We're a start-up doing remote inspections for metal mines, and two sites want rovers they can drive themselves this year. Please design an eight-wheeled battery rover that goes by radio into workings that aren't safe for people and sends back pictures. It's wet, dusty and dark in there, but not gassy, so no explosion rating. We'll build about 20 a year with a small sheet-metal and machine shop. It can't make moulds or dies, and it has one welder.

It should weigh 20 kg and carry another 20 kg on top, strapped to four M5 eyes at 240 mm across by 200 mm along. I need four hours at walking pace (1 m/s) on the level, 8 km/h when we're in a hurry, and 1-in-4 ramps with the load on. It must turn on the spot in a dead end, ride over 40 mm stones and keep 75 mm under the belly when loaded. In driving trim keep it within 900 long, 800 wide and 850 high. People will drive it into walls, so a loaded knock at walking pace mustn't put it out of action. Anyone beside it must be able to stop it with one blow, and it mustn't run away on a slope when it's stopped or loses power.

Two things are settled. The main camera is a sealed 12 V pan and tilt unit, 116 mm across and 203 high, on four M4 screws on a 130 mm circle, and it needs a clear view ahead. The mesh radio has four antenna ports, for 2.4 and 5 GHz. We also want a small second camera that sees over a 150 mm high box on top.

# The design

**What the mine asks, in numbers**

The masses add up to 24.3 kg, so I size for 44.3 kg laden: 435 N, or 54 N a wheel.

- Ramp: 1 in 4 with a tenth of the weight as rolling drag takes 435 × (0.243 + 0.097) = 148 N. On 170 mm tyres that is 1.6 N m a wheel.
- Wall: 44.3 kg at 1 m/s carries 22.2 J. If two front wheels share it and the force rises evenly over 27 mm of give, each tyre sees 820 N. That is my knock load.
- Energy: with the load on, driving at 1 m/s takes 103 W, and I allow 50 W for everything else, so four hours needs 612 Wh. Unladen on a firm floor I allow 50 W for driving.

**Turning eight wheels in a dead end**

Steered wheels would add pivots and actuators at the places where the drive joints must sit. Skid steering adds nothing, but the tyres scrub. With a friction of 0.7, the wheels on average 190 mm fore or aft of the middle and 318 mm out from it, each must push 0.7 × 54 × 190 / 318 = 23 N, or 1.9 N m. This is more than the ramp asks, so it sizes the motors.

One motor a side with chains would need about 7.7 N m and lose a whole side when it fails. I use one geared motor a wheel: 42 mm planetary, 12 V, 2.5 N m rated and 6 N m peak. At 305 rpm the rover does 2.7 m/s.

**Motors in the hull, not in the wheels**

A motor with its gearbox is 106 mm long and the rim is 54 mm wide. In the wheel it would stick out into the space of the arms, and half a kilogram more would bounce with each wheel. So the motors lie back to back in the hull, dry and still. That sets the hull's width: 270 mm leaves 48 mm between the facing sockets.

**Arms, shafts and travel**

Each wheel has its own pair of milled arms, 138 mm between pivots. Solid axles would be simpler, but a stone under one wheel would lift its partner, and the axles would sweep the space under the hull. The half shaft is also 138 mm between joints and lies parallel to the arms. Both joints therefore bend by the same angle and the wheel turns evenly. The inner cross pin slides 1.2 mm each way to take up tolerances.

The arms swing from 28° down to 7° up, which is 138 × (sin 28° + sin 7°) = 82 mm of wheel travel. The joints' slots allow 30°. A bought buggy damper ends the travel, with a 5.9 N/mm spring of our own. At the wheel that is about 1.5 N/mm, so 20 kg aboard lowers the hull by up to 16 mm.

The wheel's middle is only 1.5 mm outboard of the outer hub bearing's middle. A knock of 820 N puts about 920 N on that 6901 bearing, within its usual static rating.

**Where a knock goes**

The knock acts 155 mm outboard of the lower arm's inner pivot, whose bushes are 30 mm apart: 820 × 155 / 30 = 4.2 kN on each. This lets the wide lower arm take the whole knock. The upper arm's inner bushes are plastic and sit only 9 mm apart, so I expect them to give first; how the two arms share the load is to be tested. The lower ones are steel-backed and rated at 5 kN.

The 2 mm side wall can't take this alone. Behind the front and rear wheels a 6 mm plate is welded to wall, floor, end sheet and a cross web. The middle wheels get 3 mm plates. I estimate 65 MPa in the wall against about 90 MPa yield beside welds, still to be tested. Channels inside the wall spread each shock's moment. Six of them run up to the hull's rim, and the two front ones stand between gussets.

**A welded box with one opening**

A moulded shell is out, and a bolted frame with panels would have seams all over to seal. The hull is laser-cut 5052 sheet, folded and TIG welded: 1.5 mm for belly and ribs, 2 mm for the flat sides. The only large opening is on top. The lid's frame squeezes a 6 mm foam gasket to 4 mm. The payload goes through the lid into the hinge and three metal pads, not into the foam. Four blind M5 nuts take the strap eyes.

The nose has a sunk shelf for the main camera, so the view ahead is clear. Fans draw filtered air in beside the shelf and push it out through a hooded vent at the rear. Water that gets in runs to a one-way valve in the floor.

**Power, leads and stopping**

The pack is 11.1 V and 65 Ah, 720 Wh, and stands low between two ribs. One of 40 Ah would last only some 2.6 h with the load on. At 224 mm wide it passes the hull's rim with 3 mm to spare on each side. A full charge at the socket's 7 A takes over nine hours. Those ribs also carry the motor drivers and lead their heat to the walls. All motors at their rating draw 88 A, and the main fuse is 125 A.

Three red mushroom buttons are wired in series: one on the rear wall, and one at each side of the lid ahead of the load. The rear one alone would be 0.7 m from anyone at the nose, and on the hull's side walls a hand would have to reach for a button over turning wheels. Any of the three drops the contactor and the brake relays, which then short every motor. The radio stays alive. Releasing the button starts nothing. Spring-applied brakes would hold on a slope, but add several more units behind motors that have only 48 mm between their sockets. All eight motors need them even so, to hold 435 × 0.243 × 0.085 = 9.0 N m at the wheels: with only four braked, the tyres would slide on a 1-in-4 ramp wherever friction is under 0.5. The hull may have to widen, for which the size limit leaves 74 mm.

Motor leads run along the floor, signal leads above. Each motor's lead is long enough to come out through the wall with it. Leads to the lid hang in loops beside the hinge.

**Mast and antennas**

Two antennas stand on the lid and two on a mast's crossbar, with the second camera between them. Its lens is 218 mm above the lid. A fixed mast would be knocked off or in the way, so this one pins flat, leaning or upright. With the pin out, friction washers hold 2 N m against 1.1 N m of weight.

**Made twenty at a time**

Twenty rovers need 160 of most wheel parts, which suits milling and turning in batches. Arms, carriers and station plates are milled from 6061, and the arms and carriers are anodised. Shafts, cups and arm pins are 42CrMo4, turned and zinc plated. Rims, shock blocks and louvres are sintered PA12, which needs no mould. Tyres, dampers, motors, cameras and latches are bought.

**Assembly and service**

Nut plates and the six long channels go onto the flat side walls first, then the hull is welded and coated. Each corner is built on the bench with motor, shaft, hub and arms. It is plugged in, slid through the wall from outside and held by three screws; then its shock is pinned and its wheel fitted. With the wheel off, the same three screws and two shock pins free a corner for repair. Drivers, tray and battery go in from above.

**Check against the brief**

- Mass 20 kg: missed. Hull and lid 4.8, motors 4.0, suspension 5.1, wheels 3.2, battery 3.4, electronics 1.7, camera 1.0, mast and lamps 1.1 make 24.3 kg. Can you accept that, plus what the brakes and the stronger corners add?
- Payload 20 kg on the given strap pattern: provided for; load test to come.
- Four hours: not shown with the load on, as the sum passes by only a twentieth on a guessed drag. Drag and current must be measured before release, and the pack enlarged if they come out higher. A drag of a tenth asks 0.46 N m a wheel, for which each motor takes about 2.85 A at 4.5 V. That is 103 W for all eight and 50 W for everything else, which gives 0.9 × 720 / 153 = 4.2 h. Once there are brakes, they may draw 9 W in all before it falls below four. Unladen on a firm floor it is 0.9 × 720 / 100 = 6.5 h. At top speed I expect 3.6 h unladen. With the load on, driving then takes 8 × 2.85 × 11.1 = 253 W, which gives 0.9 × 720 / 303 = 2.1 h. With all motors at their rating it is under 40 minutes.
- 8 km/h: met for most of a charge, with up to 9.8 km/h at the pack's nominal 11.1 V, but just missed on a nearly empty pack, where 9 V gives 7.9 km/h at most. Those are idling speeds; the load's drag brings them to about 9.5 and 7.6 km/h. Is that enough for the end of a charge?
- 1-in-4 ramp: met driving straight, 1.6 of 2.5 N m. Turning on the ramp takes about 3.5 N m, which the motors give only for a short time.
- Turning on the spot: 1.9 N m for the scrub and 0.46 for the drag make about 2.4 of 2.5 N m; to be tested on rough rock.
- 40 mm stones: about 55 mm of upward travel is left when laden; climbing to be tested.
- 75 mm under the belly: met, about 85 mm laden under the drain valve. The hub carriers beside the wheels hang lower, 52 mm up.
- Size: met in driving trim. It is 778 long, 726 wide at the arms' widest and 746 high. With the mast flat and its antennas on, it is about 1 m long.
- Wall at walking pace: missed if one wheel hits alone or the rover backs in, else to be tested. Square on, the lower arms' inner pins already bend at 600 MPa or more. One wheel hitting alone has the same 27 mm of give for all 22.2 J, so it would take at least 1,640 N. That puts 8.5 kN on its lower bushes and 1.8 kN on its outer hub bearing, over their ratings. Before release those pins must be made stronger, with bushes, lugs, arm ends and hub bearings to match, and the wall, then at 65 × 2 = 130 MPa, be stiffened. At top speed the energy is seven times as much and a corner will bend. In reverse the second camera's plate on the mast strikes first, 39 mm behind the rear tyres. The rear stop button ends only 5 mm inside those tyres, so their 27 mm of give lets the wall press it. The mast must stand at least 66 mm further forward, and the fittings on the rear wall and the lid's rear edge be sunk or guarded by a bumper.
- One-blow stop: there are three buttons, one in the middle of the rear wall and two on the lid. Those on the lid stand 371 mm above the ground and 268 mm in from the tyres' outer faces. Reaching one from every side, with the load on and with the mast flat, is to be tested. A stone that falls on a button also stops the rover, until someone can get to it and release the button.
- No running away: missed; with brakes, to be tested on the ramp. It creeps on a slope, because shorted motors slow it but don't hold it. Until then it must be parked level or chocked, and nobody may stand below it on a slope.
- Main camera and radio: there is room for both, and all four ports have antennas. The shelf's holes for the camera are 60° and 120° apart on the 130 mm circle; does your unit match? The radio's reach underground is to be tested.
- View over a 150 mm box: met, 218 mm.
- Wet and dust: to be tested. The fan filters need cleaning.
- Dark: there are two 3 W lamps and the main camera's infrared lamp; whether they light the pictures well enough is to be tested.
- 20 a year without moulds or dies: no piece of our own needs either. The hull is the one welder's longest job; the hours for welding and milling are still to be worked out.

**Still open**

The model below has none of these changes yet.

- Needed before release: brakes, lower pivots, hub bearings and wall, the mast's place and the rear fittings, the tests and sums named above, and your answers on mass, top speed and the camera's holes.

design.py (build123d, millimetres) builds the pieces and their assembly, and ends with product, the parts list, where each made piece names the folder of its shop programs. Part 1 of 4:

FILE: design.py
"""Eight-wheeled mine inspection rover. The nose points to -y, the robot's left is +x."""

import functools
import math

from build123d import *


def sin(a):
    return math.sin(math.radians(a))


def cos(a):
    return math.cos(math.radians(a))


# ---- Hull
SHEET = 2  # lid, mast, webs and brackets
SKIN = 1.5  # belly, shelf, cheek walls, ribs, trays and mast plate
BEND_R = 2
WALL_T = 2  # side walls
HULL_X = 135
INNER_X = HULL_X - WALL_T
BELLY_Z = 105
FLOOR_Z = BELLY_Z + SKIN
RIM_Z = 311
LID_Z = 338
SHELF_Z = 229
REAR_Y = 330
BULKHEAD_Y = -146
NOSE = (-340, 188)
CHIN_Y = -327
BROW_Y = -263
CHEEK_X = 84
SLOPE = math.degrees(math.atan2(RIM_Z - NOSE[1], BROW_Y - NOSE[0]))
NOSE_LEAN = math.degrees(math.atan2(CHIN_Y - NOSE[0], NOSE[1] - BELLY_Z))
SHELF_Y = NOSE[0] + (SHELF_Z - NOSE[1]) * cos(SLOPE) / sin(SLOPE)
SEAM = (SHELF_Y - 16 * cos(SLOPE), SHELF_Z - 16 * sin(SLOPE))  # butt weld of belly and shelf
RIM_W, RIM_SIDE_W = 15, 18
LOUVRE_SCREWS = [(-156, 303), (-258, 302), (-303, 237)]
LOUVRE_SLOTS, LOUVRE_PITCH = 14, 4.8
GUARD = (20, 8, 1.5, 76)  # legs, wall, length
VENT_X, VENT_Z, VENT_D, FAN_PITCH, FAN_T = 109, 280, 35, 32, 20
BUTTON = (218, 266)  # y, z on the right wall
STOP_AT, CHARGE_AT, OUTLET_AT = (0, 272), (-70, 272), (80, 262)  # x, z on the rear wall
SHROUD_D, SHROUD_H, SHROUD_T = 64, 8, 2  # lower than the stop button's head when that is struck
STOP_HEAD = (40, 17, 32)  # diameter, underside and top: it ends 5 mm inside the rear tyres
STOP_DEEP = 30  # behind the panel: under the lid, the leads of the stop buttons stay above those of the hull
OUTLET_D = 50
PANEL_SEAL_T, PANEL_SEAL_FITTED = 1, 0.8  # the flat seal under each switch, socket, vent, gland, lamp and flange
GUSSET_Z = 281
DRAIN_Y, DRAIN_D, DRAIN_PITCH, LIMBER_X = 314, 3, 5, 112  # water finds the drain through notches in the ribs and webs

# ---- Wheel stations
AXLE_PITCH = 190
AXLES = [(k - 1.5) * AXLE_PITCH for k in range(4)]
STATIONS = [(side, y) for side in (-1, 1) for y in AXLES]
TYRE_R = 85
ARM_L = 138
DROOP = 23  # the arms' slope at rest
DROOP_MAX, BUMP_MAX = 28, 7
PIVOT_X = 163
UPPER, LOWER = 32, -26  # pivots above and below the shaft
HUB_X = PIVOT_X + ARM_L * cos(DROOP)
MOTOR_Z = TYRE_R + ARM_L * sin(DROOP)
PLATE_X = HULL_X
O_RING, O_GROOVE = (45, 1.5), (2, 1.15)  # squeezed by 23 %
NUT_PLATE_T, END_PLATE_T, NUT_PLATE_TOP = 3, 6, -4  # the thick ones lie behind the front and rear wheels
CROSS_WEB_Y = AXLES[-1] - 39
PLATE_T = 5
PLATE_SCREWS = [(0, 46), (-29, -15), (29, -15)]
PLATE_R = 7
JOINT_Z = PIVOT_X - PLATE_X  # the inner joint, from the plate's back
LUG_R = 6.5
LUG_ROUND = 6
LUG_W, WIDE_LUG_W, LUG_GAP = 14, 36, 18  # the wide lug is forked
BOSS_D, BOSS_H, WEB_R = 27, 12, 4.2
NECK_D, SEAL_D, SEAL_W = 17, 23, 3  # shaft seal 17 x 23 x 3
LAND_D = 21  # the shoulders behind the bearings' outer rings
LEAD_IN = 0.4
MOTOR_HOLE = 43
MOTOR_PCD, MOTOR_PILOT, MOTOR_SHAFT_D, MOTOR_FLAT = 35, 25, 8, 3  # 42 mm planetary gearbox
MOTOR_SHAFT_L, SCREW_SEAL = 17, (4, 7, 1)  # a bonded seal lies under each of the gearbox's screws
BUSH_D, BUSH_L, LOWER_BUSH_L, BUSH_FLANGE = 8, 6, 7, 1  # the lower arm's are steel-backed: 820 N on a tyre puts 4.2 kN on them
PIN_D, PIN_PLAY = 6, 0.04
PIN_HEAD, PIN_TAIL = (10, 1.5), 2.5
PIN_LAND, PRESS = 3, 0.02  # under its head a pin is knurled, and tight in the fork
CLIP_GROOVE = (5, 0.75)  # DIN 6799 5
END_PLAY = 0.15
ARM_T = 10
ARM_EDGE = 1
FORK_Y, WIDE_FORK_Y, FOOT_Y = 16, 28, 18.8  # half widths of the arms
ARM_POCKET, ARM_POCKET_W, ARM_POCKET_FLOOR = (47, 105), 6, 2.5  # in the upper arm's rear edge
BALL_D, SHAFT_D, BARREL_D, BARREL_L, CROSS_D = 16, 7, 9, 13, 4  # at 6 N m the pin bends at 280 MPa, at 2.5 N m it bears on the bronze with 47
BELL_D, BELL_LIP, SOCKET_D, SOCKET_DEEP, BELL_FLOOR = 22, 4.5, 16.2, 8, 1.5
CROSS_L, BAND_D, BAND_GROOVE = 20, 2, 2.4  # a rubber ring lies over the ends of each cross pin
BALL_SLOT, BALL_SWING = 4.3, 30
CUP_D, CUP_FROM, CUP_BEARING_W, CUP_SCREW_Z = 15, 3, 5, 14.5  # bearing 6802
CUP_LIP, CUP_DEEP, CUP_SLOT, PLUNGE = 5.5, 9.5, 4.1, 1.2  # the inner cross pin slides so far each way in the cup's slots
CUP_PLUG = (10, 1)  # shuts the cup's bore ahead of the motor's shaft
WELL_D, WELL_END = 8, 30  # the axle is hollow behind its socket, and packed with grease
AXLE_D, HUB_BORE, COLLAR_D = 12, 24, 15.5  # bearings 6901
BEARING_SEAT, JOURNAL_FIT = HUB_BORE - 0.02, 0.01  # N7 and k6
HUB_FACE, HUB_BEARINGS, HUB_END = 8.5, (11.5, 23.5), 31.5  # from the outer joint
HUB_W, HUB_H, HUB_CORNER = 30, 31, 7  # the bevelled corners lie inside the rim
CLIP_SEAT = (25.2, 1.3)  # DIN 472 24
HEX_AF, HEX_FROM, HEX_TO, DRIVE_PIN_Z = 24, 32.5, 41.5, 36  # 24 mm wheel hexagon
WEB_TO, JOURNAL_END, AXLE_END = 45.5, 43, 60
WHEEL_MID, RIM_HALF, TYRE_HALF = 28, 27, 34
RING_D, RING_BORE, RING_T, RING_PCD, RING_SCREWS = 116, 93, 2, 102.6, 5
BEAD_R, BEAD_T, BEAD_FREE = 54.5, 4, 4.6  # the rings squeeze the beads by 13 %
RIM_WALL, RIM_BOSS, RIM_PILOT = 1.8, (6.2, 13), (2.3, 12)  # diameter and length, for the rings' screws
KNOB_ROWS, KNOB, KNOB_H, KNOB_PITCH = 28, 9, 5, 18
SHOCK_Y = 23  # behind the axle
SHOCK_TOP = (182, 269)
SHOCK_ARM = 85  # the shock's foot, along the lower arm
EYE_W = 8
BLOCK_T, BRACKET_W, BRACKET_H, BRACKET_T, BRACKET_R, BRACKET_PITCH, CLEVIS_W = 16, 26, 30, 6, 4, 18, 16
BRACKET_EYE = SHOCK_TOP[0] - HULL_X - BLOCK_T
BLOCK_WALL, BLOCK_BOSS = 3, 11  # the block is hollow
SPRING_D, SPRING_WIRE, SPRING_COILS, SPRING_PRELOAD = 28, 3, 9, 6.8
SPIGOT_R = SPRING_D / 2 - SPRING_WIRE - 0.3
SPRING_TOP, PERCH = 48, 30  # seats, from the eyes
BACKING_W, BACKING_FLANGE, BACKING_ENDS = 24, 10, (-38, 16)
LONG_BACKING_W = 20
PRINT_PLAY = 0.5  # on the size of a sintered pocket


def shock_foot(droop):
    return PIVOT_X + SHOCK_ARM * cos(droop), MOTOR_Z + LOWER - SHOCK_ARM * sin(droop)


SHOCK_L, SHOCK_LONG, SHOCK_SHORT = (math.dist(SHOCK_TOP, shock_foot(a)) for a in (DROOP, DROOP_MAX, -BUMP_MAX))
SPRING_L = SHOCK_L - SPRING_TOP - PERCH

# ---- Inside the hull
BATTERY = (224, 77, 110)  # its cells lie fore and aft, ten by four; the hull's rim leaves 230
PAD_T, PAD_FITTED = 3, 2  # foam, squeezed by a third
BATTERY_Z = FLOOR_Z + SKIN + PAD_FITTED
POLE_X, POLE_H, MONITOR_AT = 72, 8, (40, 22)  # the pack's poles and its thermistor's socket
POLE_BAR, POLE_STUDS, POLE_LUG_Z = (26, 72, 4), 46, 27  # the twin fuse holder on the plus pole
RIB_Y, RIB_Z, RIB_EDGE = 39.5, 200, 124
STRAP_W, STRAP_FOOT, STRAP_SCREW_Y = 24, 62, 54
STRAP_Z = BATTERY_Z + BATTERY[2] + PAD_FITTED
BOARD_T, STANDOFF_L, DRIVER_STANDOFF_L = 1.6, 8, 5
DRIVER, DRIVER_HOLES, DRIVER_X, DRIVER_Y = (100, 76), (92, 68), 64, 84
FET_Y, HEAT_PAD = -4.5, (92, 10, 4)  # the pad lies under the row of transistors, squeezed to 3.5
CONTROLLER, CONTROLLER_HOLES, CONTROLLER_AT = (110, 76), (102, 68), (44, 176)
RAIL_Z, BUFFER_H = 174, 10
TRAY_Z = RAIL_Z + BUFFER_H + SKIN
TRAY_X, TRAY_Y = 114, (136, 314)
BUFFERS = [(x, y) for x in (-106, 106) for y in (172, 278)]
DRIVER_PLUGS = {"supply": (0, 32), "signal": (33, 33), "motor A": (-24, -33), "motor B": (24, -33)}
SUPPLY_POLES, MOTOR_POLES = 7.2, 5  # XT60 and XT30 plugs
MOTOR_END, MOTOR_SOCKET = 103, (12, 111)  # the keyed socket on a motor's tail: above its axis, behind its face
CONTROLLER_PLUGS = {
    **{f"driver {k}": (20 * k - 30, -33) for k in range(4)},
    **{name: (10 * k - 35, 33) for k, name in enumerate(("switch", "radio", "fan 0", "fan 1", "lamp 0", "lamp 1", "camera", "stop"))},
    "supply": (-49, 20), "contactor": (50, 20), "pack": (50, 6),  # the rest of that edge is free for the programming lead
}
JACK = (-56, -4, 11)  # the mouth of the network socket, which faces the lane between return bar and contactor


def row_of(count, pitch, y=0):
    return [(pitch * (k - (count - 1) / 2), y) for k in range(count)]


# centre, size of the case, distance between the two screws, width of a terminal's opening, and the terminals
RETURN_BAR = ((-58, 149), (76, 22, 22), 86, 14, row_of(4, 18))  # M6 studs, two lugs on each at most
CONTACTOR = ((-62, 202), (60, 42, 45), 72, 14, [*row_of(2, 28, -8), (0, 12)])  # two M6 studs and the coil's plug
FUSE = ((-42, 256), (112, 60, 30), 124, 14, row_of(6, 18, -15))  # four MIDI ways and a blade way side by side, then the feed stud; a MIDI fuse's other stud is 30 behind
BLADES = ((66, 243), (56, 44, 32), 66, 8.5, [*row_of(4, 12, 12), (0, -12)])  # four mini blade ways and the feed stud
CONVERTER = ((66, 291), (56, 38, 22), 66, 8.5, row_of(3, 17, -12))
TRAY_UNITS = [RETURN_BAR, CONTACTOR, FUSE, BLADES, CONVERTER]
# These two hang under the lid, beside the antennas; their sockets are in the front and rear faces
RADIO = ((0, 160), (120, 90, 32), 132, 8.5, [*row_of(4, 30, 45), *row_of(2, 30, -45)])
SWITCH = ((-30, 10), (56, 48, 22), 66, 8.5, row_of(5, 10.5, 24))
LID_UNITS = [RADIO, SWITCH]
UNIT_EAR, PORT_Z, SOCKET_SUNK = 2.5, 10, 2

# ---- Lid, lamps, antennas and mast
SKIRT_Z = RIM_Z + 2
HINGE_Y, HINGE_Z, HINGE_L, HINGE_T, KNUCKLE_D, KNUCKLE_L = 80, 302, 400, 1.2, 5, 10
HINGE_LEAVES = (-16, 24)
HINGE_HOLES = [(HINGE_Y + 90 * k, HINGE_Z + dz) for dz in (-10, 20) for k in range(-2, 3)]
LID_OPEN = 100
GASKET_W, GASKET_T, GASKET_FITTED, GASKET_INSET = 8, 6, 4, 5  # the lid's frame covers it if the welded hull is 3 mm off, and squeezes it by a sixth where the rim dips by 1
FRAME_Z, FRAME_T = RIM_Z + GASKET_FITTED, 1.2
SEAT, SEATS = (7, 20), [(134.5, y) for y in (-120, 92, 304)]  # the shut lid lies on its hinge and, by its skirt, on three pads
LATCH_YS, LATCH_Z, LATCH_HOLES = (-10, 200), 299, [(-12, y) for y in (-13, 13)]
HOOK_X, CATCH_HOLES = 17, [(28, y) for y in (-5, 5)]  # from the lever's pivot
LASHING = [(x, y) for x in (-120, 120) for y in (-80, 120)]  # blind M5 threads for the payload's strap eyes
SIDE_STOPS = [(x, -106) for x in (-84, 84)]  # stop buttons ahead of the payload
LAMP_X, LAMP_Y, LAMP_Z, LAMP_D, LAMP_FOOT_Z = 110, -186, 358, 34, 326
LAMP_BACK, LAMP_FOOT, LAMP_STUD = BULKHEAD_Y - PANEL_SEAL_FITTED - LAMP_Y, LAMP_FOOT_Z - LAMP_Z, 11
DECK_ANTENNA_X, DECK_ANTENNA_Y = 108, 170
ANTENNA_SHORT, ANTENNA_LONG = 168, 243
N_HOLE = 16.2  # N bulkhead socket
FLANGE_D, FLANGE_PCD = 38, 30
FLANGE_TOP = LID_Z + PANEL_SEAL_FITTED + SHEET
MAST_X, MAST_Y, MAST_LEAN = 72, 243, 45
MAST_FOLD = 45  # each way from its lean, to flat or to upright, short of the lid's antennas
MAST_PLATE_X, MAST_PLATE_Y = 119, (216, 296)
MAST_PLATE_SCREWS = [(x, 250) for x in (-110, 0, 110)]
DECK_Z = LID_Z + SKIN
MAST_Z = DECK_Z + 16
LEG_W, LEG_HALF, LEG_TAB, STOP_R, FRICTION_T = 32, 12, 36, 11, 1.6
LOCK_R, LOCK_D, LOCK_HOLE, LOCK_GRIP, LOCK_TIP = 18.5, 6, 6.15, 40, 7  # a detent pin locks the mast flat, leaning or upright
DISC_SPRING = (6.2, 12.5, 0.7, 0.8)  # bore, outside, thickness and fitted height, which is 1 when free
FOOT_W = LEG_W + 2 * FRICTION_T + 2 * SHEET
FOOT_SCREWS = [(x, MAST_Y + y) for x in (-MAST_X, MAST_X) for y in (-10, 16)]
BAR_Z, BAR_Y, BAR_L, BAR_W, BAR_T, BAR_ANTENNA_X = 497, 390, 250, 36, 3, 106
LEG_L = (BAR_Z - MAST_Z - LEG_HALF * cos(MAST_LEAN)) / sin(MAST_LEAN)  # to the corner of its tab
BAR_SCREWS = [(s * MAST_X + dx, BAR_Y + dy) for s in (-1, 1) for dx in (-7, 7) for dy in (-5, 7)]
POST_D, POST_H = 26, 32
POST_HOLE_D, POST_HOLE_PCD, POST_HOLES = 6, 16, 6  # they lighten it
PERCH_PLATE, PERCH_LIP, MAST_CAMERA_PITCH = (138, 38), 16, 50  # its front edge is folded down by 45 degrees
GLAND_HOLE, GLANDS = 12.2, [(x, LAMP_FOOT_Z) for x in (-36, 0, 36)]  # in the rear skirt

# ---- Pan and tilt camera, a sealed unit that is bought; heights from the shelf
CAMERA_Y = -232
PAN = -10
BASE_R, YOKE_R, HEAD_R = 58, 55, 56
BASE_FROM, BASE_TOP, DECK_TOP, YOKE_FROM, COVER_FROM, TILT_Z = 3, 30, 48, 48.5, 81, 147
HEAD_X, GAP_X, ARM_X, TROUGH_Z, TROUGH_RISE = 33.5, 34.5, 37, 86, 17
HEAD_SPLIT, WINDOW_D, WINDOW_Y = 14, 42, -51
INFRARED, INFRARED_Z, INFRARED_Y, LED_PITCH = (42, 14), 38, -26, 13  # its three LEDs look the same way as the lens
CAMERA_SCREWS = [(sx * 65 * cos(30), sy * 65 * sin(30)) for sx in (-1, 1) for sy in (-1, 1)]
COVER_SCREWS = [(0, TILT_Z + 29), (-25, TILT_Z - 6), (25, TILT_Z - 6), (-25, 98), (25, 98)]
COVER_SEAT, COVER_GAP = 43, 0.5
CAMERA_SOCKET, CAMERA_HOLE = (20, 14), 26
SPINDLE_D, UPSTAND, TRUNNION_D = 40, (50, 6), 20  # the yoke's skirt hangs over the deck's upstand
TILT_RANGE, TILT_LUG_R, TILT_LUG_D = (-15, 90), 20, 5  # a lug on the head runs in an arc of the yoke

CUT = Mode.SUBTRACT
UP = (Align.CENTER, Align.CENTER, Align.MIN)


# ---- Features that many pieces share
def half_section(*points):
    """An outline of (radius, z) to revolve about z."""
    with BuildSketch(Plane.XZ) as sketch:
        Polygon(*points, align=None)
    return sketch.sketch


def outline(plane, *points):
    """A closed outline of (u, v) or (u, v, corner radius)."""
    with BuildSketch(plane) as sketch:
        Polygon(*[p[:2] for p in points], align=None)
        for u, v, radius in (p for p in points if len(p) == 3):
            fillet(sketch.vertices().sort_by_distance((u, v, 0))[0], radius)
    return sketch.sketch


def folded(plane, *points, t=SHEET):
    """The section of a folded strip: points are the corners of one face, and the metal lies to their left."""
    ways = [(Vector(*b) - Vector(*a)).normalized() for a, b in zip(points, points[1:])]
    near, far = [], []
    for p, a, b in zip(points, [ways[0], *ways], [*ways, ways[-1]]):
        q = Vector(*p) + Vector(-a.Y - b.Y, a.X + b.X) * (t / (1 + a.dot(b)))
        turn = a.cross(b).Z
        radii = [(), ()] if abs(turn) < 1e-6 else [(BEND_R + t,), (BEND_R,)][:: 1 if turn > 0 else -1]
        near.append((*p, *radii[0]))
        far.append((q.X, q.Y, *radii[1]))
    return outline(plane, *near, *far[::-1])


def block(x, y, z, mode=Mode.ADD):
    """A box between pairs of coordinates."""
    with Locations((sum(x) / 2, sum(y) / 2, sum(z) / 2)):
        Box(abs(x[1] - x[0]), abs(y[1] - y[0]), abs(z[1] - z[0]), mode=mode)


def rod(d, start, end, mode=Mode.ADD):
    with Locations(Plane(start, z_dir=Vector(end) - Vector(start))):
        Cylinder(d / 2, math.dist(start, end), align=UP, mode=mode)


def disc(d, z0, z1, *at, mode=Mode.ADD):
    """Upright cylinders, on the axis or at each (x, y)."""
    with Locations(*[(x, y, min(z0, z1)) for x, y in at or [(0, 0)]]):
        Cylinder(d / 2, abs(z1 - z0), align=UP, mode=mode)


def holes_z(d, z0, z1, *at):
    disc(d, z0, z1, *at, mode=CUT)


def holes_x(d, x0, x1, *at):
    for y, z in at:
        rod(d, (x0, y, z), (x1, y, z), CUT)


def holes_y(d, y0, y1, *at):
    for x, z in at:
        rod(d, (x, y0, z), (x, y1, z), CUT)


def lead_in(d, at, way, size=LEAD_IN):
    """Chamfers the mouth of a hole that opens toward way."""
    with Locations(Plane(Vector(at) - Vector(way) * size, z_dir=way)):
        Cone(d / 2, d / 2 + size, size, align=UP, mode=CUT)


def hexagon(across, z0, z1, mode=Mode.ADD):
    corners = [(across / 2 / cos(30) * cos(a), across / 2 / cos(30) * sin(a)) for a in range(0, 360, 60)]
    extrude(outline(Plane.XY.offset(z0), *corners), z1 - z0, dir=(0, 0, 1), mode=mode)


def both(v):
    return -v, v


def grid(pitch, at=(0, 0)):
    return [(at[0] + x, at[1] + y) for x in both(pitch[0] / 2) for y in both(pitch[1] / 2)]


def circle_of(d, count, start=0):
    return [(d / 2 * cos(start + 360 * k / count), d / 2 * sin(start + 360 * k / count)) for k in range(count)]


# ---- Standard parts
@functools.cache
def make_screw(kind, d, length):
    """ISO 4762 cap, ISO 7380 button, ISO 10642 sunk, ISO 4026 set and pan-head tapping screws."""
    r, tip = d / 2, 0.12 * d
    shank = [(0, -length), (r - tip, -length), (r, tip - length)]
    with BuildPart() as screw:
        if kind == "cap":
            head = {2.5: 4.5, 3: 5.5, 4: 7, 5: 8.5, 6: 10}[d] / 2
            revolve(half_section(*shank, (r, 0), (head, 0), (head, 0.9 * d), (head - 0.1 * d, d), (0, d)), Axis.Z)
            hexagon(0.8 * d, 0.45 * d, d, CUT)
        elif kind == "button":
            revolve(half_section(*shank, (r, 0), (0.95 * d, 0), (0.95 * d, 0.08 * d), (0.85 * d, 0.24 * d), (0.65 * d, 0.43 * d), (0.4 * d, 0.55 * d), (0, 0.55 * d)), Axis.Z)
            hexagon(0.6 * d, 0.2 * d, d, CUT)
        elif kind == "sunk":
            revolve(half_section(*shank, (r, -0.62 * d), (1.12 * d, 0), (0, 0)), Axis.Z)
            hexagon(0.62 * d, -0.44 * d, 0, CUT)
        elif kind == "set":
            revolve(half_section(*shank, (r, 0), (0, 0)), Axis.Z)
            hexagon(r, -0.49 * d, 0, CUT)
        else:
            revolve(half_section((0, -length), (0.1 * d, -length), (r, 0.8 * d - length), (r, 0), (0.95 * d, 0), (0.95 * d, 0.48 * d), (0.62 * d, 0.83 * d), (0, 0.83 * d)), Axis.Z)
            block(both(0.48 * d), both(0.12 * d), (0.38 * d, d), CUT)
            block(both(0.12 * d), both(0.48 * d), (0.38 * d, d), CUT)
    return screw.part


@functools.cache
def make_ring(bore, d, height):
    """Washers, bearing rings and spacers."""
    with BuildPart() as ring:
        disc(d, 0, height)
        holes_z(bore, 0, height)
    return ring.part


def make_inner_ring(bore, d, width):
    return make_ring(bore, bore + 0.32 * (d - bore), width)


def make_outer_ring(bore, d, width):
    """With its balls and two rubber seals (2RS)."""
    inner, land = bore / 2 + 0.16 * (d - bore) + 0.03, d / 2 - 0.16 * (d - bore)
    with BuildPart() as ring:
        revolve(half_section((inner, 0.3), (land, 0.3), (land, 0), (d / 2, 0), (d / 2, width), (land, width), (land, width - 0.3), (inner, width - 0.3)), Axis.Z)
    return ring.part


def make_dowel(d, length):
    with BuildPart() as dowel:
        disc(d, 0, length)
        chamfer(dowel.edges().filter_by(GeomType.CIRCLE), 0.1 * d)
    return dowel.part


def make_o_ring(bore, cord):
    with BuildPart() as ring:
        Torus((bore + cord) / 2, cord / 2)
    return ring.part


def make_spring_pin(d, length):
    with BuildPart() as pin:
        add(make_dowel(d, length))
        holes_z(0.6 * d, 0, length)
        block((0, d), both(0.06 * d), (0, length), CUT)
    return pin.part


def make_nut(d, across, height, collar=0):
    with BuildPart() as nut:
        hexagon(across, 0, height)
        if collar:
            disc(0.94 * across, height, height + collar)
        holes_z(d, 0, height + collar)
    return nut.part


CLINCH = {3: (4.2, 6.3, 1.5), 4: (5.4, 7.9, 2), 5: (6.4, 8.7, 2)}  # hole, body, height


@functools.cache
def make_clinch_nut(d):
    with BuildPart() as nut:
        disc(CLINCH[d][1], 0, CLINCH[d][2])
        disc(CLINCH[d][0], -0.9, 0)
        holes_z(d, -1, 3)
    return nut.part


def make_blind_nut():
    """Self-clinching, closed at its far end."""
    with BuildPart() as nut:
        disc(CLINCH[5][0], -SHEET + 0.1, 0)
        disc(8, 0, 10)
        holes_z(5, -SHEET, 8)
    return nut.part


def make_blind_standoff():
    """Self-clinching; z = 0 is its closed end, flush with the sheet's far face."""
    with BuildPart() as standoff:
        disc(CLINCH[3][0], 0, STANDOFF_L)
        holes_z(3, STANDOFF_L / 2, STANDOFF_L)
    return standoff.part


def make_disc_spring():
    bore, d, t, height = DISC_SPRING
    with BuildPart() as spring:
        revolve(half_section((d / 2, 0), (d / 2, t), (bore / 2, height), (bore / 2, height - t)), Axis.Z)
    return spring.part


def make_e_clip():
    with BuildPart() as clip:
        disc(11, 0, 0.7)
        holes_z(CLIP_GROOVE[0], 0, 0.7)
        extrude(outline(Plane.XY, (0, -2.05), (2.5, -2.05), (6, -3), (6, 3), (2.5, 2.05), (0, 2.05)), 0.7, mode=CUT)
    return clip.part


def make_circlip(bore, d):
    with BuildPart() as clip:
        disc(d, 0, 1.2)
        holes_z(bore, 0, 1.2)
        block((0, d), both(1.5), (0, 1.2), CUT)
    return clip.part


def make_bush(length):
    with BuildPart() as bush:
        disc(BUSH_D, BUSH_FLANGE - length, 0)
        chamfer(bush.edges().sort_by(Axis.Z)[0], LEAD_IN)
        disc(12, 0, BUSH_FLANGE)
        holes_z(PIN_D, -length, BUSH_FLANGE)
        lead_in(PIN_D, (0, 0, BUSH_FLANGE), (0, 0, 1))
    return bush.part


def make_shaft_seal():
    lip, r = NECK_D / 2, SEAL_D / 2
    with BuildPart() as seal:
        revolve(half_section((lip, SEAL_W - 0.6), (lip + 1.1, 1.2), (r - 1, 1.2), (r - 1, 0), (r, 0), (r, SEAL_W), (lip, SEAL_W)), Axis.Z)
    return seal.part


# ---- Wheel drive
def make_gearbox():
    with BuildPart() as gearbox:
        disc(42, -46, 0)
        chamfer(gearbox.edges().filter_by(GeomType.CIRCLE), 0.4)
        disc(MOTOR_PILOT, 0, 2.5)
        holes_z(4, -8, 0, *circle_of(MOTOR_PCD, 4, 45))
        holes_z(8.1, -8, 3)
    return gearbox.part


def make_motor():
    up, back = MOTOR_SOCKET
    with BuildPart() as motor:
        disc(36, -MOTOR_END, -46)
        disc(38.5, -92, -56)  # flux ring
        disc(13, -MOTOR_END - 3, -MOTOR_END)
        extrude(outline(Plane.XY.offset(-back), (-5.1, up - 2.6), (5.1, up - 2.6, 2), (5.1, up + 2.6, 2), (-5.1, up + 2.6)), back - MOTOR_END, dir=(0, 0, 1))  # XT30 socket
    return motor.part


def make_motor_shaft():
    with BuildPart() as shaft:
        disc(MOTOR_SHAFT_D, -7.9, MOTOR_SHAFT_L)
        chamfer(shaft.edges().sort_by(Axis.Z)[-1], 0.4)
        block((MOTOR_FLAT, 5), both(4), (2.5, MOTOR_SHAFT_L), CUT)
    return shaft.part


# ---- Wheel station. z points away from the hull and y up, except on the arms
def plate_outline():
    top, left, right = PLATE_SCREWS
    with BuildSketch() as sketch:
        Polygon(top, left, (-19, LOWER - LUG_R + PLATE_R), (19, LOWER - LUG_R + PLATE_R), right, align=None)
        offset(amount=PLATE_R)
    return sketch.sketch


CUP_SHOULDER = CUP_FROM + CUP_BEARING_W


def bush_hole(width, y, z):
    """Through a lug, along x."""
    holes_x(BUSH_D, *both(width / 2), (y, z))
    for side in (-1, 1):
        lead_in(BUSH_D, (side * width / 2, y, z), (side, 0, 0))


def o_ring_groove():
    (width, depth), r = O_GROOVE, O_RING[0] / 2
    revolve(half_section((r, 0), (r + width, 0), (r + width, depth), (r, depth)), Axis.Z, mode=CUT)


def make_station_plate():
    with BuildPart() as plate:
        extrude(plate_outline(), PLATE_T)
        disc(BOSS_D, 0, BOSS_H)
        y, reach = LOWER + LUG_R + WEB_R, BOSS_D / 2 + WEB_R
        x = math.sqrt(reach**2 - y**2)
        block(both(x), (LOWER, y * BOSS_D / 2 / reach), (0, BOSS_H))  # web from the boss to the lower lug
        holes_z(2 * WEB_R, PLATE_T, BOSS_H, (-x, y), (x, y))
        for height, width in ((UPPER, LUG_W), (LOWER, WIDE_LUG_W)):
            tip = JOINT_Z + LUG_R
            extrude(outline(Plane.YZ, (height - LUG_R, 0), (height + LUG_R, 0), (height + LUG_R, tip, LUG_ROUND), (height - LUG_R, tip, LUG_ROUND)), width / 2, both=True)
            bush_hole(width, height, JOINT_Z)
        block(both(LUG_GAP / 2), (LOWER - LUG_R, LOWER + LUG_R), (BOSS_H, JOINT_Z + LUG_R), CUT)
        holes_z(MOTOR_PILOT + 0.1, 0, CUP_FROM)
        holes_z(BEARING_SEAT, 0, CUP_SHOULDER)  # bearing 6802
        holes_z(LAND_D, 0, BOSS_H)
        holes_z(SEAL_D, BOSS_H - SEAL_W, BOSS_H)
        o_ring_groove()
        lead_in(MOTOR_PILOT + 0.1, (0, 0, 0), (0, 0, -1))
        lead_in(BEARING_SEAT, (0, 0, CUP_FROM), (0, 0, -1))
        lead_in(SEAL_D, (0, 0, BOSS_H), (0, 0, 1))
        holes_z(4.5, 0, PLATE_T, *circle_of(MOTOR_PCD, 4, 45))
        holes_z(5.5, 0, PLATE_T, *PLATE_SCREWS)
    return plate.part


def make_nut_plate():
    """Inside the wall, for the lower screws of a middle wheel."""
    with BuildPart() as plate:
        extrude(outline(Plane.XY, (-38, -31, 6), (38, -31, 6), (38, NUT_PLATE_TOP, 6), (-38, NUT_PLATE_TOP, 6)), NUT_PLATE_T, dir=(0, 0, -1))
        holes_z(MOTOR_HOLE, -NUT_PLATE_T, 0)
        holes_z(CLINCH[5][0], -NUT_PLATE_T, 0, *PLATE_SCREWS[1:])
    return plate.part


FORK_GAP = LUG_W / 2 + BUSH_FLANGE + END_PLAY
WIDE_FORK_GAP = WIDE_LUG_W / 2 + BUSH_FLANGE + END_PLAY
ARM_FROM, ARM_TO = -ARM_T / 2, ARM_L + ARM_T / 2
OUTER_FORK = [(ARM_TO, -FORK_Y), (ARM_TO, -FORK_GAP), (ARM_L - 12, -FORK_GAP, 4.5), (ARM_L - 12, FORK_GAP, 4.5), (ARM_TO, FORK_GAP), (ARM_TO, FORK_Y)]


def upper_arm_plan():
    """x runs along the arm and y to the rear, where the shock passes."""
    return outline(Plane.XY, (ARM_FROM, -FORK_Y), *OUTER_FORK, (ARM_L - 14, FORK_Y, 12), (ARM_L - 44, -4, 20), (50, -4, 20), (18, FORK_Y, 14), (ARM_FROM, FORK_Y),
                   (ARM_FROM, FORK_GAP), (15, FORK_GAP, 8), (41, -FORK_GAP, 3.5), (ARM_FROM, -FORK_GAP))


def lower_arm_plan():
    edge = [(ARM_L - 16, FORK_Y, 30), (SHOCK_ARM + 11, FOOT_Y, 30), (SHOCK_ARM - 11, FOOT_Y, 30), (14, WIDE_FORK_Y, 30), (ARM_FROM, WIDE_FORK_Y), (ARM_FROM, WIDE_FORK_GAP), (22, WIDE_FORK_GAP, 30)]
    frame = outline(Plane.XY, *OUTER_FORK, *edge, (66, 0, 6), *[(p[0], -p[1], *p[2:]) for p in edge[::-1]])
    inner = outline(Plane.XY, (55, -13.5, 4.5), (SHOCK_ARM - 7, -11.5, 4.5), (SHOCK_ARM - 7, 11.5, 4.5), (55, 13.5, 4.5), (63, 0, 8))
    outer = outline(Plane.XY, (SHOCK_ARM + 7, -11.5, 4.5), (ARM_L - 18, -9.5, 4.5), (ARM_L - 18, 9.5, 4.5), (SHOCK_ARM + 7, 11.5, 4.5))
    return frame - inner - outer


def make_arm(plan, *pins):
    """Each pin: its place along the arm, and the face that it enters by."""
    with BuildPart() as arm:
        extrude(plan, ARM_T / 2, both=True)
        chamfer([e for face in arm.faces().filter_by(Plane.XY) for e in face.edges() if ARM_FROM + 0.1 < e.center().X < ARM_TO - 0.1], ARM_EDGE)
        with BuildSketch(Plane.XZ):
            SlotCenterPoint((ARM_L / 2, 0), (0, 0), ARM_T)
        extrude(amount=WIDE_FORK_Y + 1, both=True, mode=Mode.INTERSECT)
        for x, face in pins:
            holes_y(PIN_D, *both(WIDE_FORK_Y), (x, 0))
            lead_in(PIN_D, (x, face, 0), (0, 1, 0))
    return arm.part


UPPER_PINS, LOWER_PINS = [(0, FORK_Y), (ARM_L, FORK_Y)], [(0, WIDE_FORK_Y), (SHOCK_ARM, FOOT_Y), (ARM_L, FORK_Y)]


def make_upper_arm():
    with BuildPart() as arm:
        add(make_arm(upper_arm_plan(), *UPPER_PINS))
        with BuildSketch(Plane.XZ.offset(FORK_Y - ARM_POCKET_FLOOR)):
            with Locations((sum(ARM_POCKET) / 2, 0)):
                SlotOverall(ARM_POCKET[1] - ARM_POCKET[0], ARM_POCKET_W)
        extrude(amount=-2 * FORK_Y, mode=CUT)
    return arm.part


def make_lower_arm():
    return make_arm(lower_arm_plan(), *LOWER_PINS)


def carrier_profile():
    with BuildSketch(Plane.YZ) as sketch:
        for height, way in ((UPPER, 1), (LOWER, -1)):
            with BuildSketch(mode=Mode.PRIVATE) as ear:
                with Locations((height, 0)):
                    Circle(LUG_R)
                Polygon((way * HUB_H / 2, HUB_FACE), (way * HUB_H / 2, HUB_END - 6), (way * (HUB_H / 2 + 1), HUB_END - 12), align=None)
                make_hull()
            add(ear.sketch)
        with Locations((0, (HUB_FACE + HUB_END) / 2)):
            Rectangle(HUB_H, HUB_END - HUB_FACE)
        fillet([v for v in sketch.vertices() if abs(abs(v.X) - HUB_H / 2) < 0.01 and v.Y < HUB_END - 1], 6.5)
    return sketch.sketch


def make_hub_carrier():
    with BuildPart() as carrier:
        extrude(carrier_profile(), HUB_W / 2, both=True)
        for side in (-1, 1):
            for way in (-1, 1):
                block((side * LUG_W / 2, side * HUB_W), (way * HUB_H / 2, way * 50), (-10, 40), CUT)
                x, y = side * HUB_W / 2, way * HUB_H / 2
                extrude(outline(Plane.XY, (x, y), (x - side * HUB_CORNER, y), (x, y - way * HUB_CORNER)), HUB_END, dir=(0, 0, 1), mode=CUT)
        for height in (UPPER, LOWER):
            bush_hole(LUG_W, height, 0)
        holes_z(BEARING_SEAT, 0, HUB_BEARINGS[1] + 6)
        holes_z(LAND_D, 0, HUB_END)
        holes_z(CLIP_SEAT[0], HUB_BEARINGS[0] - CLIP_SEAT[1], HUB_BEARINGS[0])
        lead_in(BEARING_SEAT, (0, 0, HUB_FACE), (0, 0, -1))
    return carrier.part


def pin_profile(grip, tight):
    r, (head, high), (groove, wide) = (PIN_D - PIN_PLAY) / 2, PIN_HEAD, CLIP_GROOVE
    end = -grip - PIN_TAIL
    neck = [(r, -PIN_LAND - 0.5), ((PIN_D + PRESS) / 2, -PIN_LAND), ((PIN_D + PRESS) / 2, 0)] if tight else [(r, 0)]
    return [(0, end), (r - 0.5, end), (r, end + 0.5), (r, -grip - wide), (groove / 2, -grip - wide), (groove / 2, -grip), (r, -grip), *neck, (head / 2, 0), (head / 2, high), (0, high)]


def make_pin(grip, tight=True):
    with BuildPart() as pin:
        revolve(half_section(*pin_profile(grip, tight)), Axis.Z)
    return pin.part


FOOT_HEAD_Y = SHOCK_Y + EYE_W / 2 + END_PLAY
GRIPS = {"fork": 2 * FORK_Y + 0.1, "wide": 2 * WIDE_FORK_Y + 0.1, "foot": FOOT_HEAD_Y + FOOT_Y + 0.1, "top": CLEVIS_W + 0.1}


def make_fork_pin():
    return make_pin(GRIPS["fork"])


def make_long_pin():
    return make_pin(GRIPS["wide"])


def make_shock_foot_pin():
    return make_pin(GRIPS["foot"], tight=False)


def make_shock_top_pin():
    return make_pin(GRIPS["top"])


CUP_END, CUP_FLOOR = JOINT_Z + CUP_LIP, JOINT_Z - CUP_DEEP
CUP_BELL, CUP_R = CUP_FLOOR - BELL_FLOOR, (CUP_D + JOURNAL_FIT) / 2
CUP_PROFILE = [(CUP_R - 0.5, CUP_FROM), (CUP_R, CUP_FROM + 0.5), (CUP_R, CUP_SHOULDER), (NECK_D / 2 - LEAD_IN, CUP_SHOULDER), (NECK_D / 2, CUP_SHOULDER + LEAD_IN),  # the shoulder stops on the bearing's inner ring
               (NECK_D / 2, CUP_BELL), (BELL_D / 2 - 0.5, CUP_BELL), (BELL_D / 2, CUP_BELL + 0.5), (BELL_D / 2, CUP_END - 0.5), (BELL_D / 2 - 0.5, CUP_END)]
CUP_MOUTH = 1.5  # a countersink wide enough to lead the shaft's flat in


def band_groove(z):
    low, high = (z + dz for dz in both(BAND_GROOVE / 2))
    revolve(half_section((CROSS_L / 2, low), (BELL_D, low), (BELL_D, high), (CROSS_L / 2, high)), Axis.Z, mode=CUT)


def cup_bore():
    """The motor's shaft drives by its flat"""
    with BuildSketch() as sketch:
        Circle(MOTOR_SHAFT_D / 2 + 0.02)
        split(bisect_by=Plane.YZ.offset(MOTOR_FLAT + 0.02), keep=Keep.BOTTOM)
    return sketch.sketch


def cup_slot():
    with BuildSketch(Plane.XZ) as sketch:
        with Locations((0, JOINT_Z)):
            SlotCenterToCenter(2 * PLUNGE, CUP_SLOT, rotation=90)
    return sketch.sketch


def make_cup_plug():
    with BuildPart() as plug:
        disc(CUP_PLUG[0] + 0.08, -CUP_PLUG[1], 0)  # it is domed as sold, and spreads when it is pressed flat
        chamfer(plug.edges().sort_by(Axis.Z)[0], 0.3)
    return plug.part


def make_drive_cup():
    with BuildPart() as cup:
        revolve(half_section((0, CUP_FROM), *CUP_PROFILE, (0, CUP_END)), Axis.Z)
        extrude(cup_bore(), CUP_END, dir=(0, 0, 1), mode=CUT)
        band_groove(JOINT_Z)
        lead_in(2 * MOTOR_FLAT, (0, 0, CUP_FROM), (0, 0, -1), CUP_MOUTH)
        holes_z(SOCKET_D, CUP_FLOOR, CUP_END)
        lead_in(SOCKET_D, (0, 0, CUP_END), (0, 0, 1))
        holes_z(CUP_PLUG[0], CUP_FLOOR - CUP_PLUG[1], CUP_FLOOR)
        extrude(cup_slot(), BELL_D, both=True, mode=CUT)
        holes_x(4, 0, BELL_D, (0, CUP_SCREW_Z))  # M4 set screw that holds it endwise
    return cup.part


def ball_slot(centre, way):
    """Room for the cross pin to swing in; way points to the shaft's end."""
    root, rise = BALL_SLOT / 2 / cos(BALL_SWING), BALL_D * sin(BALL_SWING) / cos(BALL_SWING)
    return outline(Plane.YZ, (0, centre - way * root), (BALL_D, centre - way * (root + rise)), (BALL_D, centre + way * BALL_D), (-BALL_D, centre + way * BALL_D), (-BALL_D, centre - way * (root + rise)))


BALL_TIP, NECK_R = 7, 1.5


def half_shaft_section():
    with BuildSketch(Plane.XZ) as sketch:
        with Locations((0, 0), (0, ARM_L)):
            Circle(BALL_D / 2)
        with Locations((0, ARM_L / 2)):
            Rectangle(SHAFT_D, ARM_L)
        fillet([v for v in sketch.vertices() if abs(v.X - SHAFT_D / 2) < 0.01], NECK_R)
        with Locations((BALL_D / 2, ARM_L / 2)):
            Rectangle(BALL_D, ARM_L + 2 * BALL_TIP, mode=Mode.INTERSECT)
    return sketch.sketch


def make_half_shaft():
    with BuildPart() as shaft:
        revolve(half_shaft_section(), Axis.Z)
        for centre, way in ((0, -1), (ARM_L, 1)):
            holes_x(BARREL_D, *both(BALL_D), (0, centre))
            extrude(ball_slot(centre, way), BALL_SLOT / 2, both=True, mode=CUT)
    return shaft.part


BARREL_PLAY, BARREL_HOLE = 0.06, 4.1


def make_joint_barrel():
    """Bronze, greased: the wearing part between the ball and the hardened pin."""
    with BuildPart() as barrel:
        disc(BARREL_D - BARREL_PLAY, *both(BARREL_L / 2))
        chamfer(barrel.edges().filter_by(GeomType.CIRCLE), 0.4)
        holes_y(BARREL_HOLE, *both(BARREL_D), (0, 0))
    return barrel.part


RELIEF_D, RELIEF_W = 7.8, 3
AXLE_PROFILE = [(BELL_D / 2 - 0.5, -BELL_LIP), (BELL_D / 2, 0.5 - BELL_LIP), (BELL_D / 2, SOCKET_DEEP + BELL_FLOOR), (COLLAR_D / 2, SOCKET_DEEP + BELL_FLOOR), (COLLAR_D / 2, HUB_BEARINGS[0]), (AXLE_D / 2, HUB_BEARINGS[0]),
                (AXLE_D / 2, JOURNAL_END - 0.5), (AXLE_D / 2 - 0.5, JOURNAL_END), (RELIEF_D / 2, JOURNAL_END), (RELIEF_D / 2, JOURNAL_END + RELIEF_W), (5, JOURNAL_END + RELIEF_W), (5, AXLE_END - 1), (4, AXLE_END)]


def make_stub_axle():
    with BuildPart() as axle:
        revolve(half_section((0, -BELL_LIP), *AXLE_PROFILE, (0, AXLE_END)), Axis.Z)
        holes_z(SOCKET_D, -BELL_LIP, SOCKET_DEEP)
        lead_in(SOCKET_D, (0, 0, -BELL_LIP), (0, 0, -1))
        holes_z(WELL_D, 0, WELL_END)
        band_groove(0)
        holes_y(CROSS_D, *both(BELL_D), (0, 0))
        holes_y(4, *both(AXLE_D), (0, DRIVE_PIN_Z))  # the drive pin is pressed in
    return axle.part


SPACER = (12.1, COLLAR_D, HUB_BEARINGS[1] - HUB_BEARINGS[0] - 6)


def make_bearing_spacer():
    return make_ring(*SPACER)


HEX_HUB, HEX_BORE, HEX_SLOT, HEX_SLOT_END, HEX_EDGE = HUB_BEARINGS[1] + 6, 12.05, 4.1, DRIVE_PIN_Z + 2.3, 0.8


def vee(width, z, way, size):
    """Chamfers both lips of a slot that runs along y and opens at z toward way."""
    extrude(outline(Plane.XZ, *[(side * x, h) for side in (-1, 1) for x, h in ((width / 2, z - way * size), (width / 2 + size, z))[::side]]), 50, both=True, mode=CUT)


def make_hex_driver():
    with BuildPart() as driver:
        hexagon(HEX_AF, HEX_FROM, HEX_TO)
        chamfer(driver.edges().group_by(Axis.Z)[-1], HEX_EDGE)
        disc(COLLAR_D, HEX_HUB, HEX_FROM)
        holes_z(HEX_BORE, 0, HEX_TO)
        block(both(HEX_SLOT / 2), both(HEX_AF), (0, HEX_SLOT_END), CUT)
        lead_in(HEX_BORE, (0, 0, HEX_HUB), (0, 0, -1))
        vee(HEX_SLOT, HEX_HUB, -1, LEAD_IN)
    return driver.part


RING_HOLES = circle_of(RING_PCD, RING_SCREWS, 90)


def make_rim():
    """The barrel is the seat of the tyre's beads and of its foam."""
    inner, outer, bore, mouth = WHEEL_MID - RIM_HALF, WHEEL_MID + RIM_HALF, BEAD_R - RIM_WALL, HEX_FROM + 0.5
    edge = [(bore, RIM_WALL), (bore - 3, RIM_WALL), (bore - 3, 0), (BEAD_R, 0), (BEAD_R, BEAD_T), (RING_D / 2 - 1, BEAD_T), (RING_D / 2 - 1, BEAD_T + RIM_WALL), (BEAD_R, BEAD_T + RIM_WALL)]
    with BuildPart() as rim:
        revolve(half_section(*[(r, inner + z) for r, z in edge], *[(r, outer - z) for r, z in edge[::-1]]), Axis.Z)
        disc(33, mouth, WEB_TO)
        for k in range(2 * RING_SCREWS):
            spoke = Plane.XZ.rotated((0, 0, 180 / RING_SCREWS * k))
            extrude(outline(spoke, (15, HEX_FROM + 2), (bore + 0.5, outer - 13), (bore + 0.5, outer - 3), (15, WEB_TO)), 1.8, both=True)
        hexagon(HEX_AF + PRINT_PLAY, 0, HEX_TO, CUT)
        chamfer([e for e in rim.edges().filter_by(GeomType.LINE) if abs(e.center().Z - mouth) < 0.01], HEX_EDGE)
        holes_z(AXLE_D + PRINT_PLAY, 0, outer)
        lead_in(AXLE_D + PRINT_PLAY, (0, 0, HEX_TO), (0, 0, -1), HEX_EDGE)
        for face, way in ((inner, 1), (outer, -1)):
            disc(RIM_BOSS[0], face, face + way * RIM_BOSS[1], *RING_HOLES)
            holes_z(RIM_PILOT[0], face, face + way * RIM_PILOT[1], *RING_HOLES)
    return rim.part


def make_bead_ring():
    with BuildPart() as ring:
        disc(RING_D, 0, RING_T)
        holes_z(RING_BORE, 0, RING_T)
        holes_z(3.4, 0, RING_T, *RING_HOLES)
    return ring.part


TREAD_R = TYRE_R - KNOB_H


def make_tyre():
    skin = [(BEAD_R, RIM_HALF), (RING_D / 2 + 0.5, RIM_HALF), (61, TYRE_HALF - 2, 3), (TREAD_R, TYRE_HALF - 1, 9)]
    lining = [(TREAD_R - 2.5, TYRE_HALF - 4), (63.5, TYRE_HALF - 5), (60.5, RIM_HALF - BEAD_FREE), (BEAD_R, RIM_HALF - BEAD_FREE)]
    other = lambda points: [(p[0], -p[1], *p[2:]) for p in points[::-1]]
    with BuildPart() as tyre:
        revolve(outline(Plane.XZ, *skin, *other(skin), *other(lining), *lining), Axis.Z)
        knobs = []
        for row in range(KNOB_ROWS):
            places = (-1.5, -0.5, 0.5, 1.5) if row % 2 else (-1, 0, 1)
            for k in places:
                tip = TYRE_R - 0.12 - abs(k) ** 2 * 0.9
                knobs.append(Rot(0, 0, 360 / KNOB_ROWS * row) * Pos((tip + TREAD_R - 2.3) / 2, 0, k * KNOB_PITCH) * Box(tip - TREAD_R + 2.3, KNOB, KNOB, mode=Mode.PRIVATE))
            if not row % 2:  # shoulder lugs
                knobs += [Rot(0, 0, 360 / KNOB_ROWS * row) * Pos(TREAD_R - 3.5, 0, z) * Box(9, KNOB, 4, mode=Mode.PRIVATE) for z in both(TYRE_HALF - 1.8)]
        add(knobs)
    return tyre.part


def make_tyre_foam():
    with BuildPart() as foam:
        disc(2 * (TREAD_R - 2.5), *both(RIM_HALF - BEAD_T - 2))
        holes_z(2 * BEAD_R, *both(TYRE_HALF))
    return foam.part


# ---- Shock; z runs from the top eye to the foot
BUFFER_END = PERCH + 12
DAMPER_END = SHOCK_SHORT - BUFFER_END
PISTON_Z = DAMPER_END - 8 - (SHOCK_LONG - SHOCK_L)


def shock_eye(z):
    rod(12, (-EYE_W / 2, 0, z), (EYE_W / 2, 0, z))
    holes_x(PIN_D, *both(EYE_W), (0, z))
    for side in (-1, 1):
        lead_in(PIN_D, (side * EYE_W / 2, 0, z), (side, 0, 0))

def make_damper_body():
    with BuildPart() as body:
        revolve(half_section((0, 10), (7, 10), (11.5, 14), (11.5, 28), (10.5, 29), (10.5, SPRING_TOP - 5), (14, SPRING_TOP - 5), (14, SPRING_TOP), (SPIGOT_R, SPRING_TOP), (SPIGOT_R, SPRING_TOP + 3), (9.5, SPRING_TOP + 3),
                             (9.5, DAMPER_END - 3), (7.5, DAMPER_END), (3.05, DAMPER_END), (3.05, DAMPER_END - 8), (8, DAMPER_END - 8), (8, 20), (0, 20)), Axis.Z)
        block(both(EYE_W / 2), both(5), (0, 11))
        shock_eye(0)
    return body.part


def make_damper_rod():
    seat = SHOCK_L - PERCH
    with BuildPart() as stem:
        revolve(half_section((0, PISTON_Z - 6), (7.95, PISTON_Z - 6), (7.95, PISTON_Z), (3, PISTON_Z), (3, SHOCK_L - BUFFER_END), (6, SHOCK_L - BUFFER_END), (6, seat - 6), (3, seat - 6), (3, seat + 3),
                             (5, seat + 3), (5, seat + 12), (3.5, seat + 15), (3.5, SHOCK_L - 4), (0, SHOCK_L - 4)), Axis.Z)
        for side in (-1, 1):  # the rod's end is as flat as its eye
            block((side * EYE_W / 2, side * EYE_W), both(6), (seat, SHOCK_L), CUT)
        shock_eye(SHOCK_L)
    return stem.part


def make_spring_perch():
    """Slides over the rod from the side and drops onto the flats of the rod's end."""
    with BuildPart() as perch:
        revolve(half_section((0, -3), (SPIGOT_R, -3), (SPIGOT_R, 0), (14, 0), (14, 2), (7.5, 5), (0, 5)), Axis.Z)
        with BuildSketch(Plane.XY.offset(3)):
            Circle(5 + PRINT_PLAY / 2)
            Rectangle(EYE_W + PRINT_PLAY, 2 * EYE_W, mode=Mode.INTERSECT)
        extrude(amount=2, mode=CUT)
        holes_z(6 + PRINT_PLAY, -3, 5)
        block(both(3 + PRINT_PLAY / 2), (0, 15), (-3, 5), CUT)
    return perch.part


def make_spring():
    return make_ring(SPRING_D - 2 * SPRING_WIRE, SPRING_D, SPRING_L)


BRACKET_HOLES = [(0, y) for y in both(BRACKET_PITCH / 2)]


def bracket_outline():
    with BuildSketch() as sketch:
        RectangleRounded(BRACKET_W, BRACKET_H, BRACKET_R)
    return sketch.sketch


def make_shock_block():
    with BuildPart() as spacer:
        extrude(bracket_outline(), BLOCK_T)
        with BuildSketch():
            RectangleRounded(BRACKET_W - 2 * BLOCK_WALL, BRACKET_H - 2 * BLOCK_WALL, BRACKET_R - BLOCK_WALL)
            with Locations(*BRACKET_HOLES):
                Circle(BLOCK_BOSS / 2, mode=CUT)
        extrude(amount=BLOCK_T, mode=CUT)
        holes_z(4.5, 0, BLOCK_T, *BRACKET_HOLES)
    return spacer.part


def backing(width, ends, t):
    """A channel that is welded all round to the inside of the wall: it spreads the shock's moment, and shuts the screws' holes."""
    x, (low, high) = width / 2, ends
    with BuildPart() as channel:
        extrude(folded(Plane.XZ.offset(-low), (x, -BACKING_FLANGE), (x, 0), (-x, 0), (-x, -BACKING_FLANGE), t=t), high - low, dir=(0, 1, 0))
        holes_z(CLINCH[4][0], -t, 0, *BRACKET_HOLES)
    return channel.part


def make_backing_channel():
    """Behind a front shock, between its gussets."""
    return backing(BACKING_W, BACKING_ENDS, SHEET)


def make_long_backing_channel():
    """Behind a middle or rear shock: it spans the wall from the height of the ribs' flanges to the rim."""
    return backing(LONG_BACKING_W, [z - SHOCK_TOP[1] for z in (RIB_Z, RIM_Z - SKIN)], SKIN)


def clevis_profile():
    with BuildSketch(Plane.YZ) as sketch:
        with Locations((0, BRACKET_EYE)):
            Circle(6)
        with Locations((0, BRACKET_T / 2)):
            Rectangle(BRACKET_H, BRACKET_T)
        make_hull()
    return sketch.sketch


CLEVIS_GAP, CLEVIS_TIP, CLEVIS_LEAD = EYE_W + 2 * END_PLAY, BRACKET_EYE + 6, 1


def make_shock_bracket():
    with BuildPart() as bracket:
        extrude(bracket_outline(), BRACKET_T)
        extrude(clevis_profile(), CLEVIS_W / 2, both=True)
        block(both(CLEVIS_GAP / 2), both(BRACKET_H), (BRACKET_T, 50), CUT)
        vee(CLEVIS_GAP, CLEVIS_TIP, 1, CLEVIS_LEAD)
        holes_x(PIN_D, *both(CLEVIS_W), (0, BRACKET_EYE))
        for side in (-1, 1):
            lead_in(PIN_D, (side * CLEVIS_W / 2, 0, BRACKET_EYE), (side, 0, 0))
        holes_z(4.5, 0, BRACKET_T, *BRACKET_HOLES)
    return bracket.part


# ---- Hull
def at_stations(*points):
    return [(y + dy, MOTOR_Z + dz) for y in AXLES for dy, dz in points]


BLOCK_SCREWS = [(y + SHOCK_Y, SHOCK_TOP[1] + dz) for y in AXLES for dz in both(BRACKET_PITCH / 2)]
LATCH_SCREWS, CATCH_SCREWS = ([(y + dy, LATCH_Z + dz) for y in LATCH_YS for dz, dy in holes] for holes in (LATCH_HOLES, CATCH_HOLES))
FAN_SCREWS = [(x + dx, VENT_Z + FAN_PITCH / 2) for x in both(VENT_X) for dx in both(FAN_PITCH / 2)]  # driven from the open cheeks
DECK_ANTENNAS = [(x, DECK_ANTENNA_Y) for x in both(DECK_ANTENNA_X)]
FLANGE_HOLES = circle_of(FLANGE_PCD, 4, 45)
FLANGE_SCREWS = [(x + u, y + v) for x, y in DECK_ANTENNAS for u, v in FLANGE_HOLES]
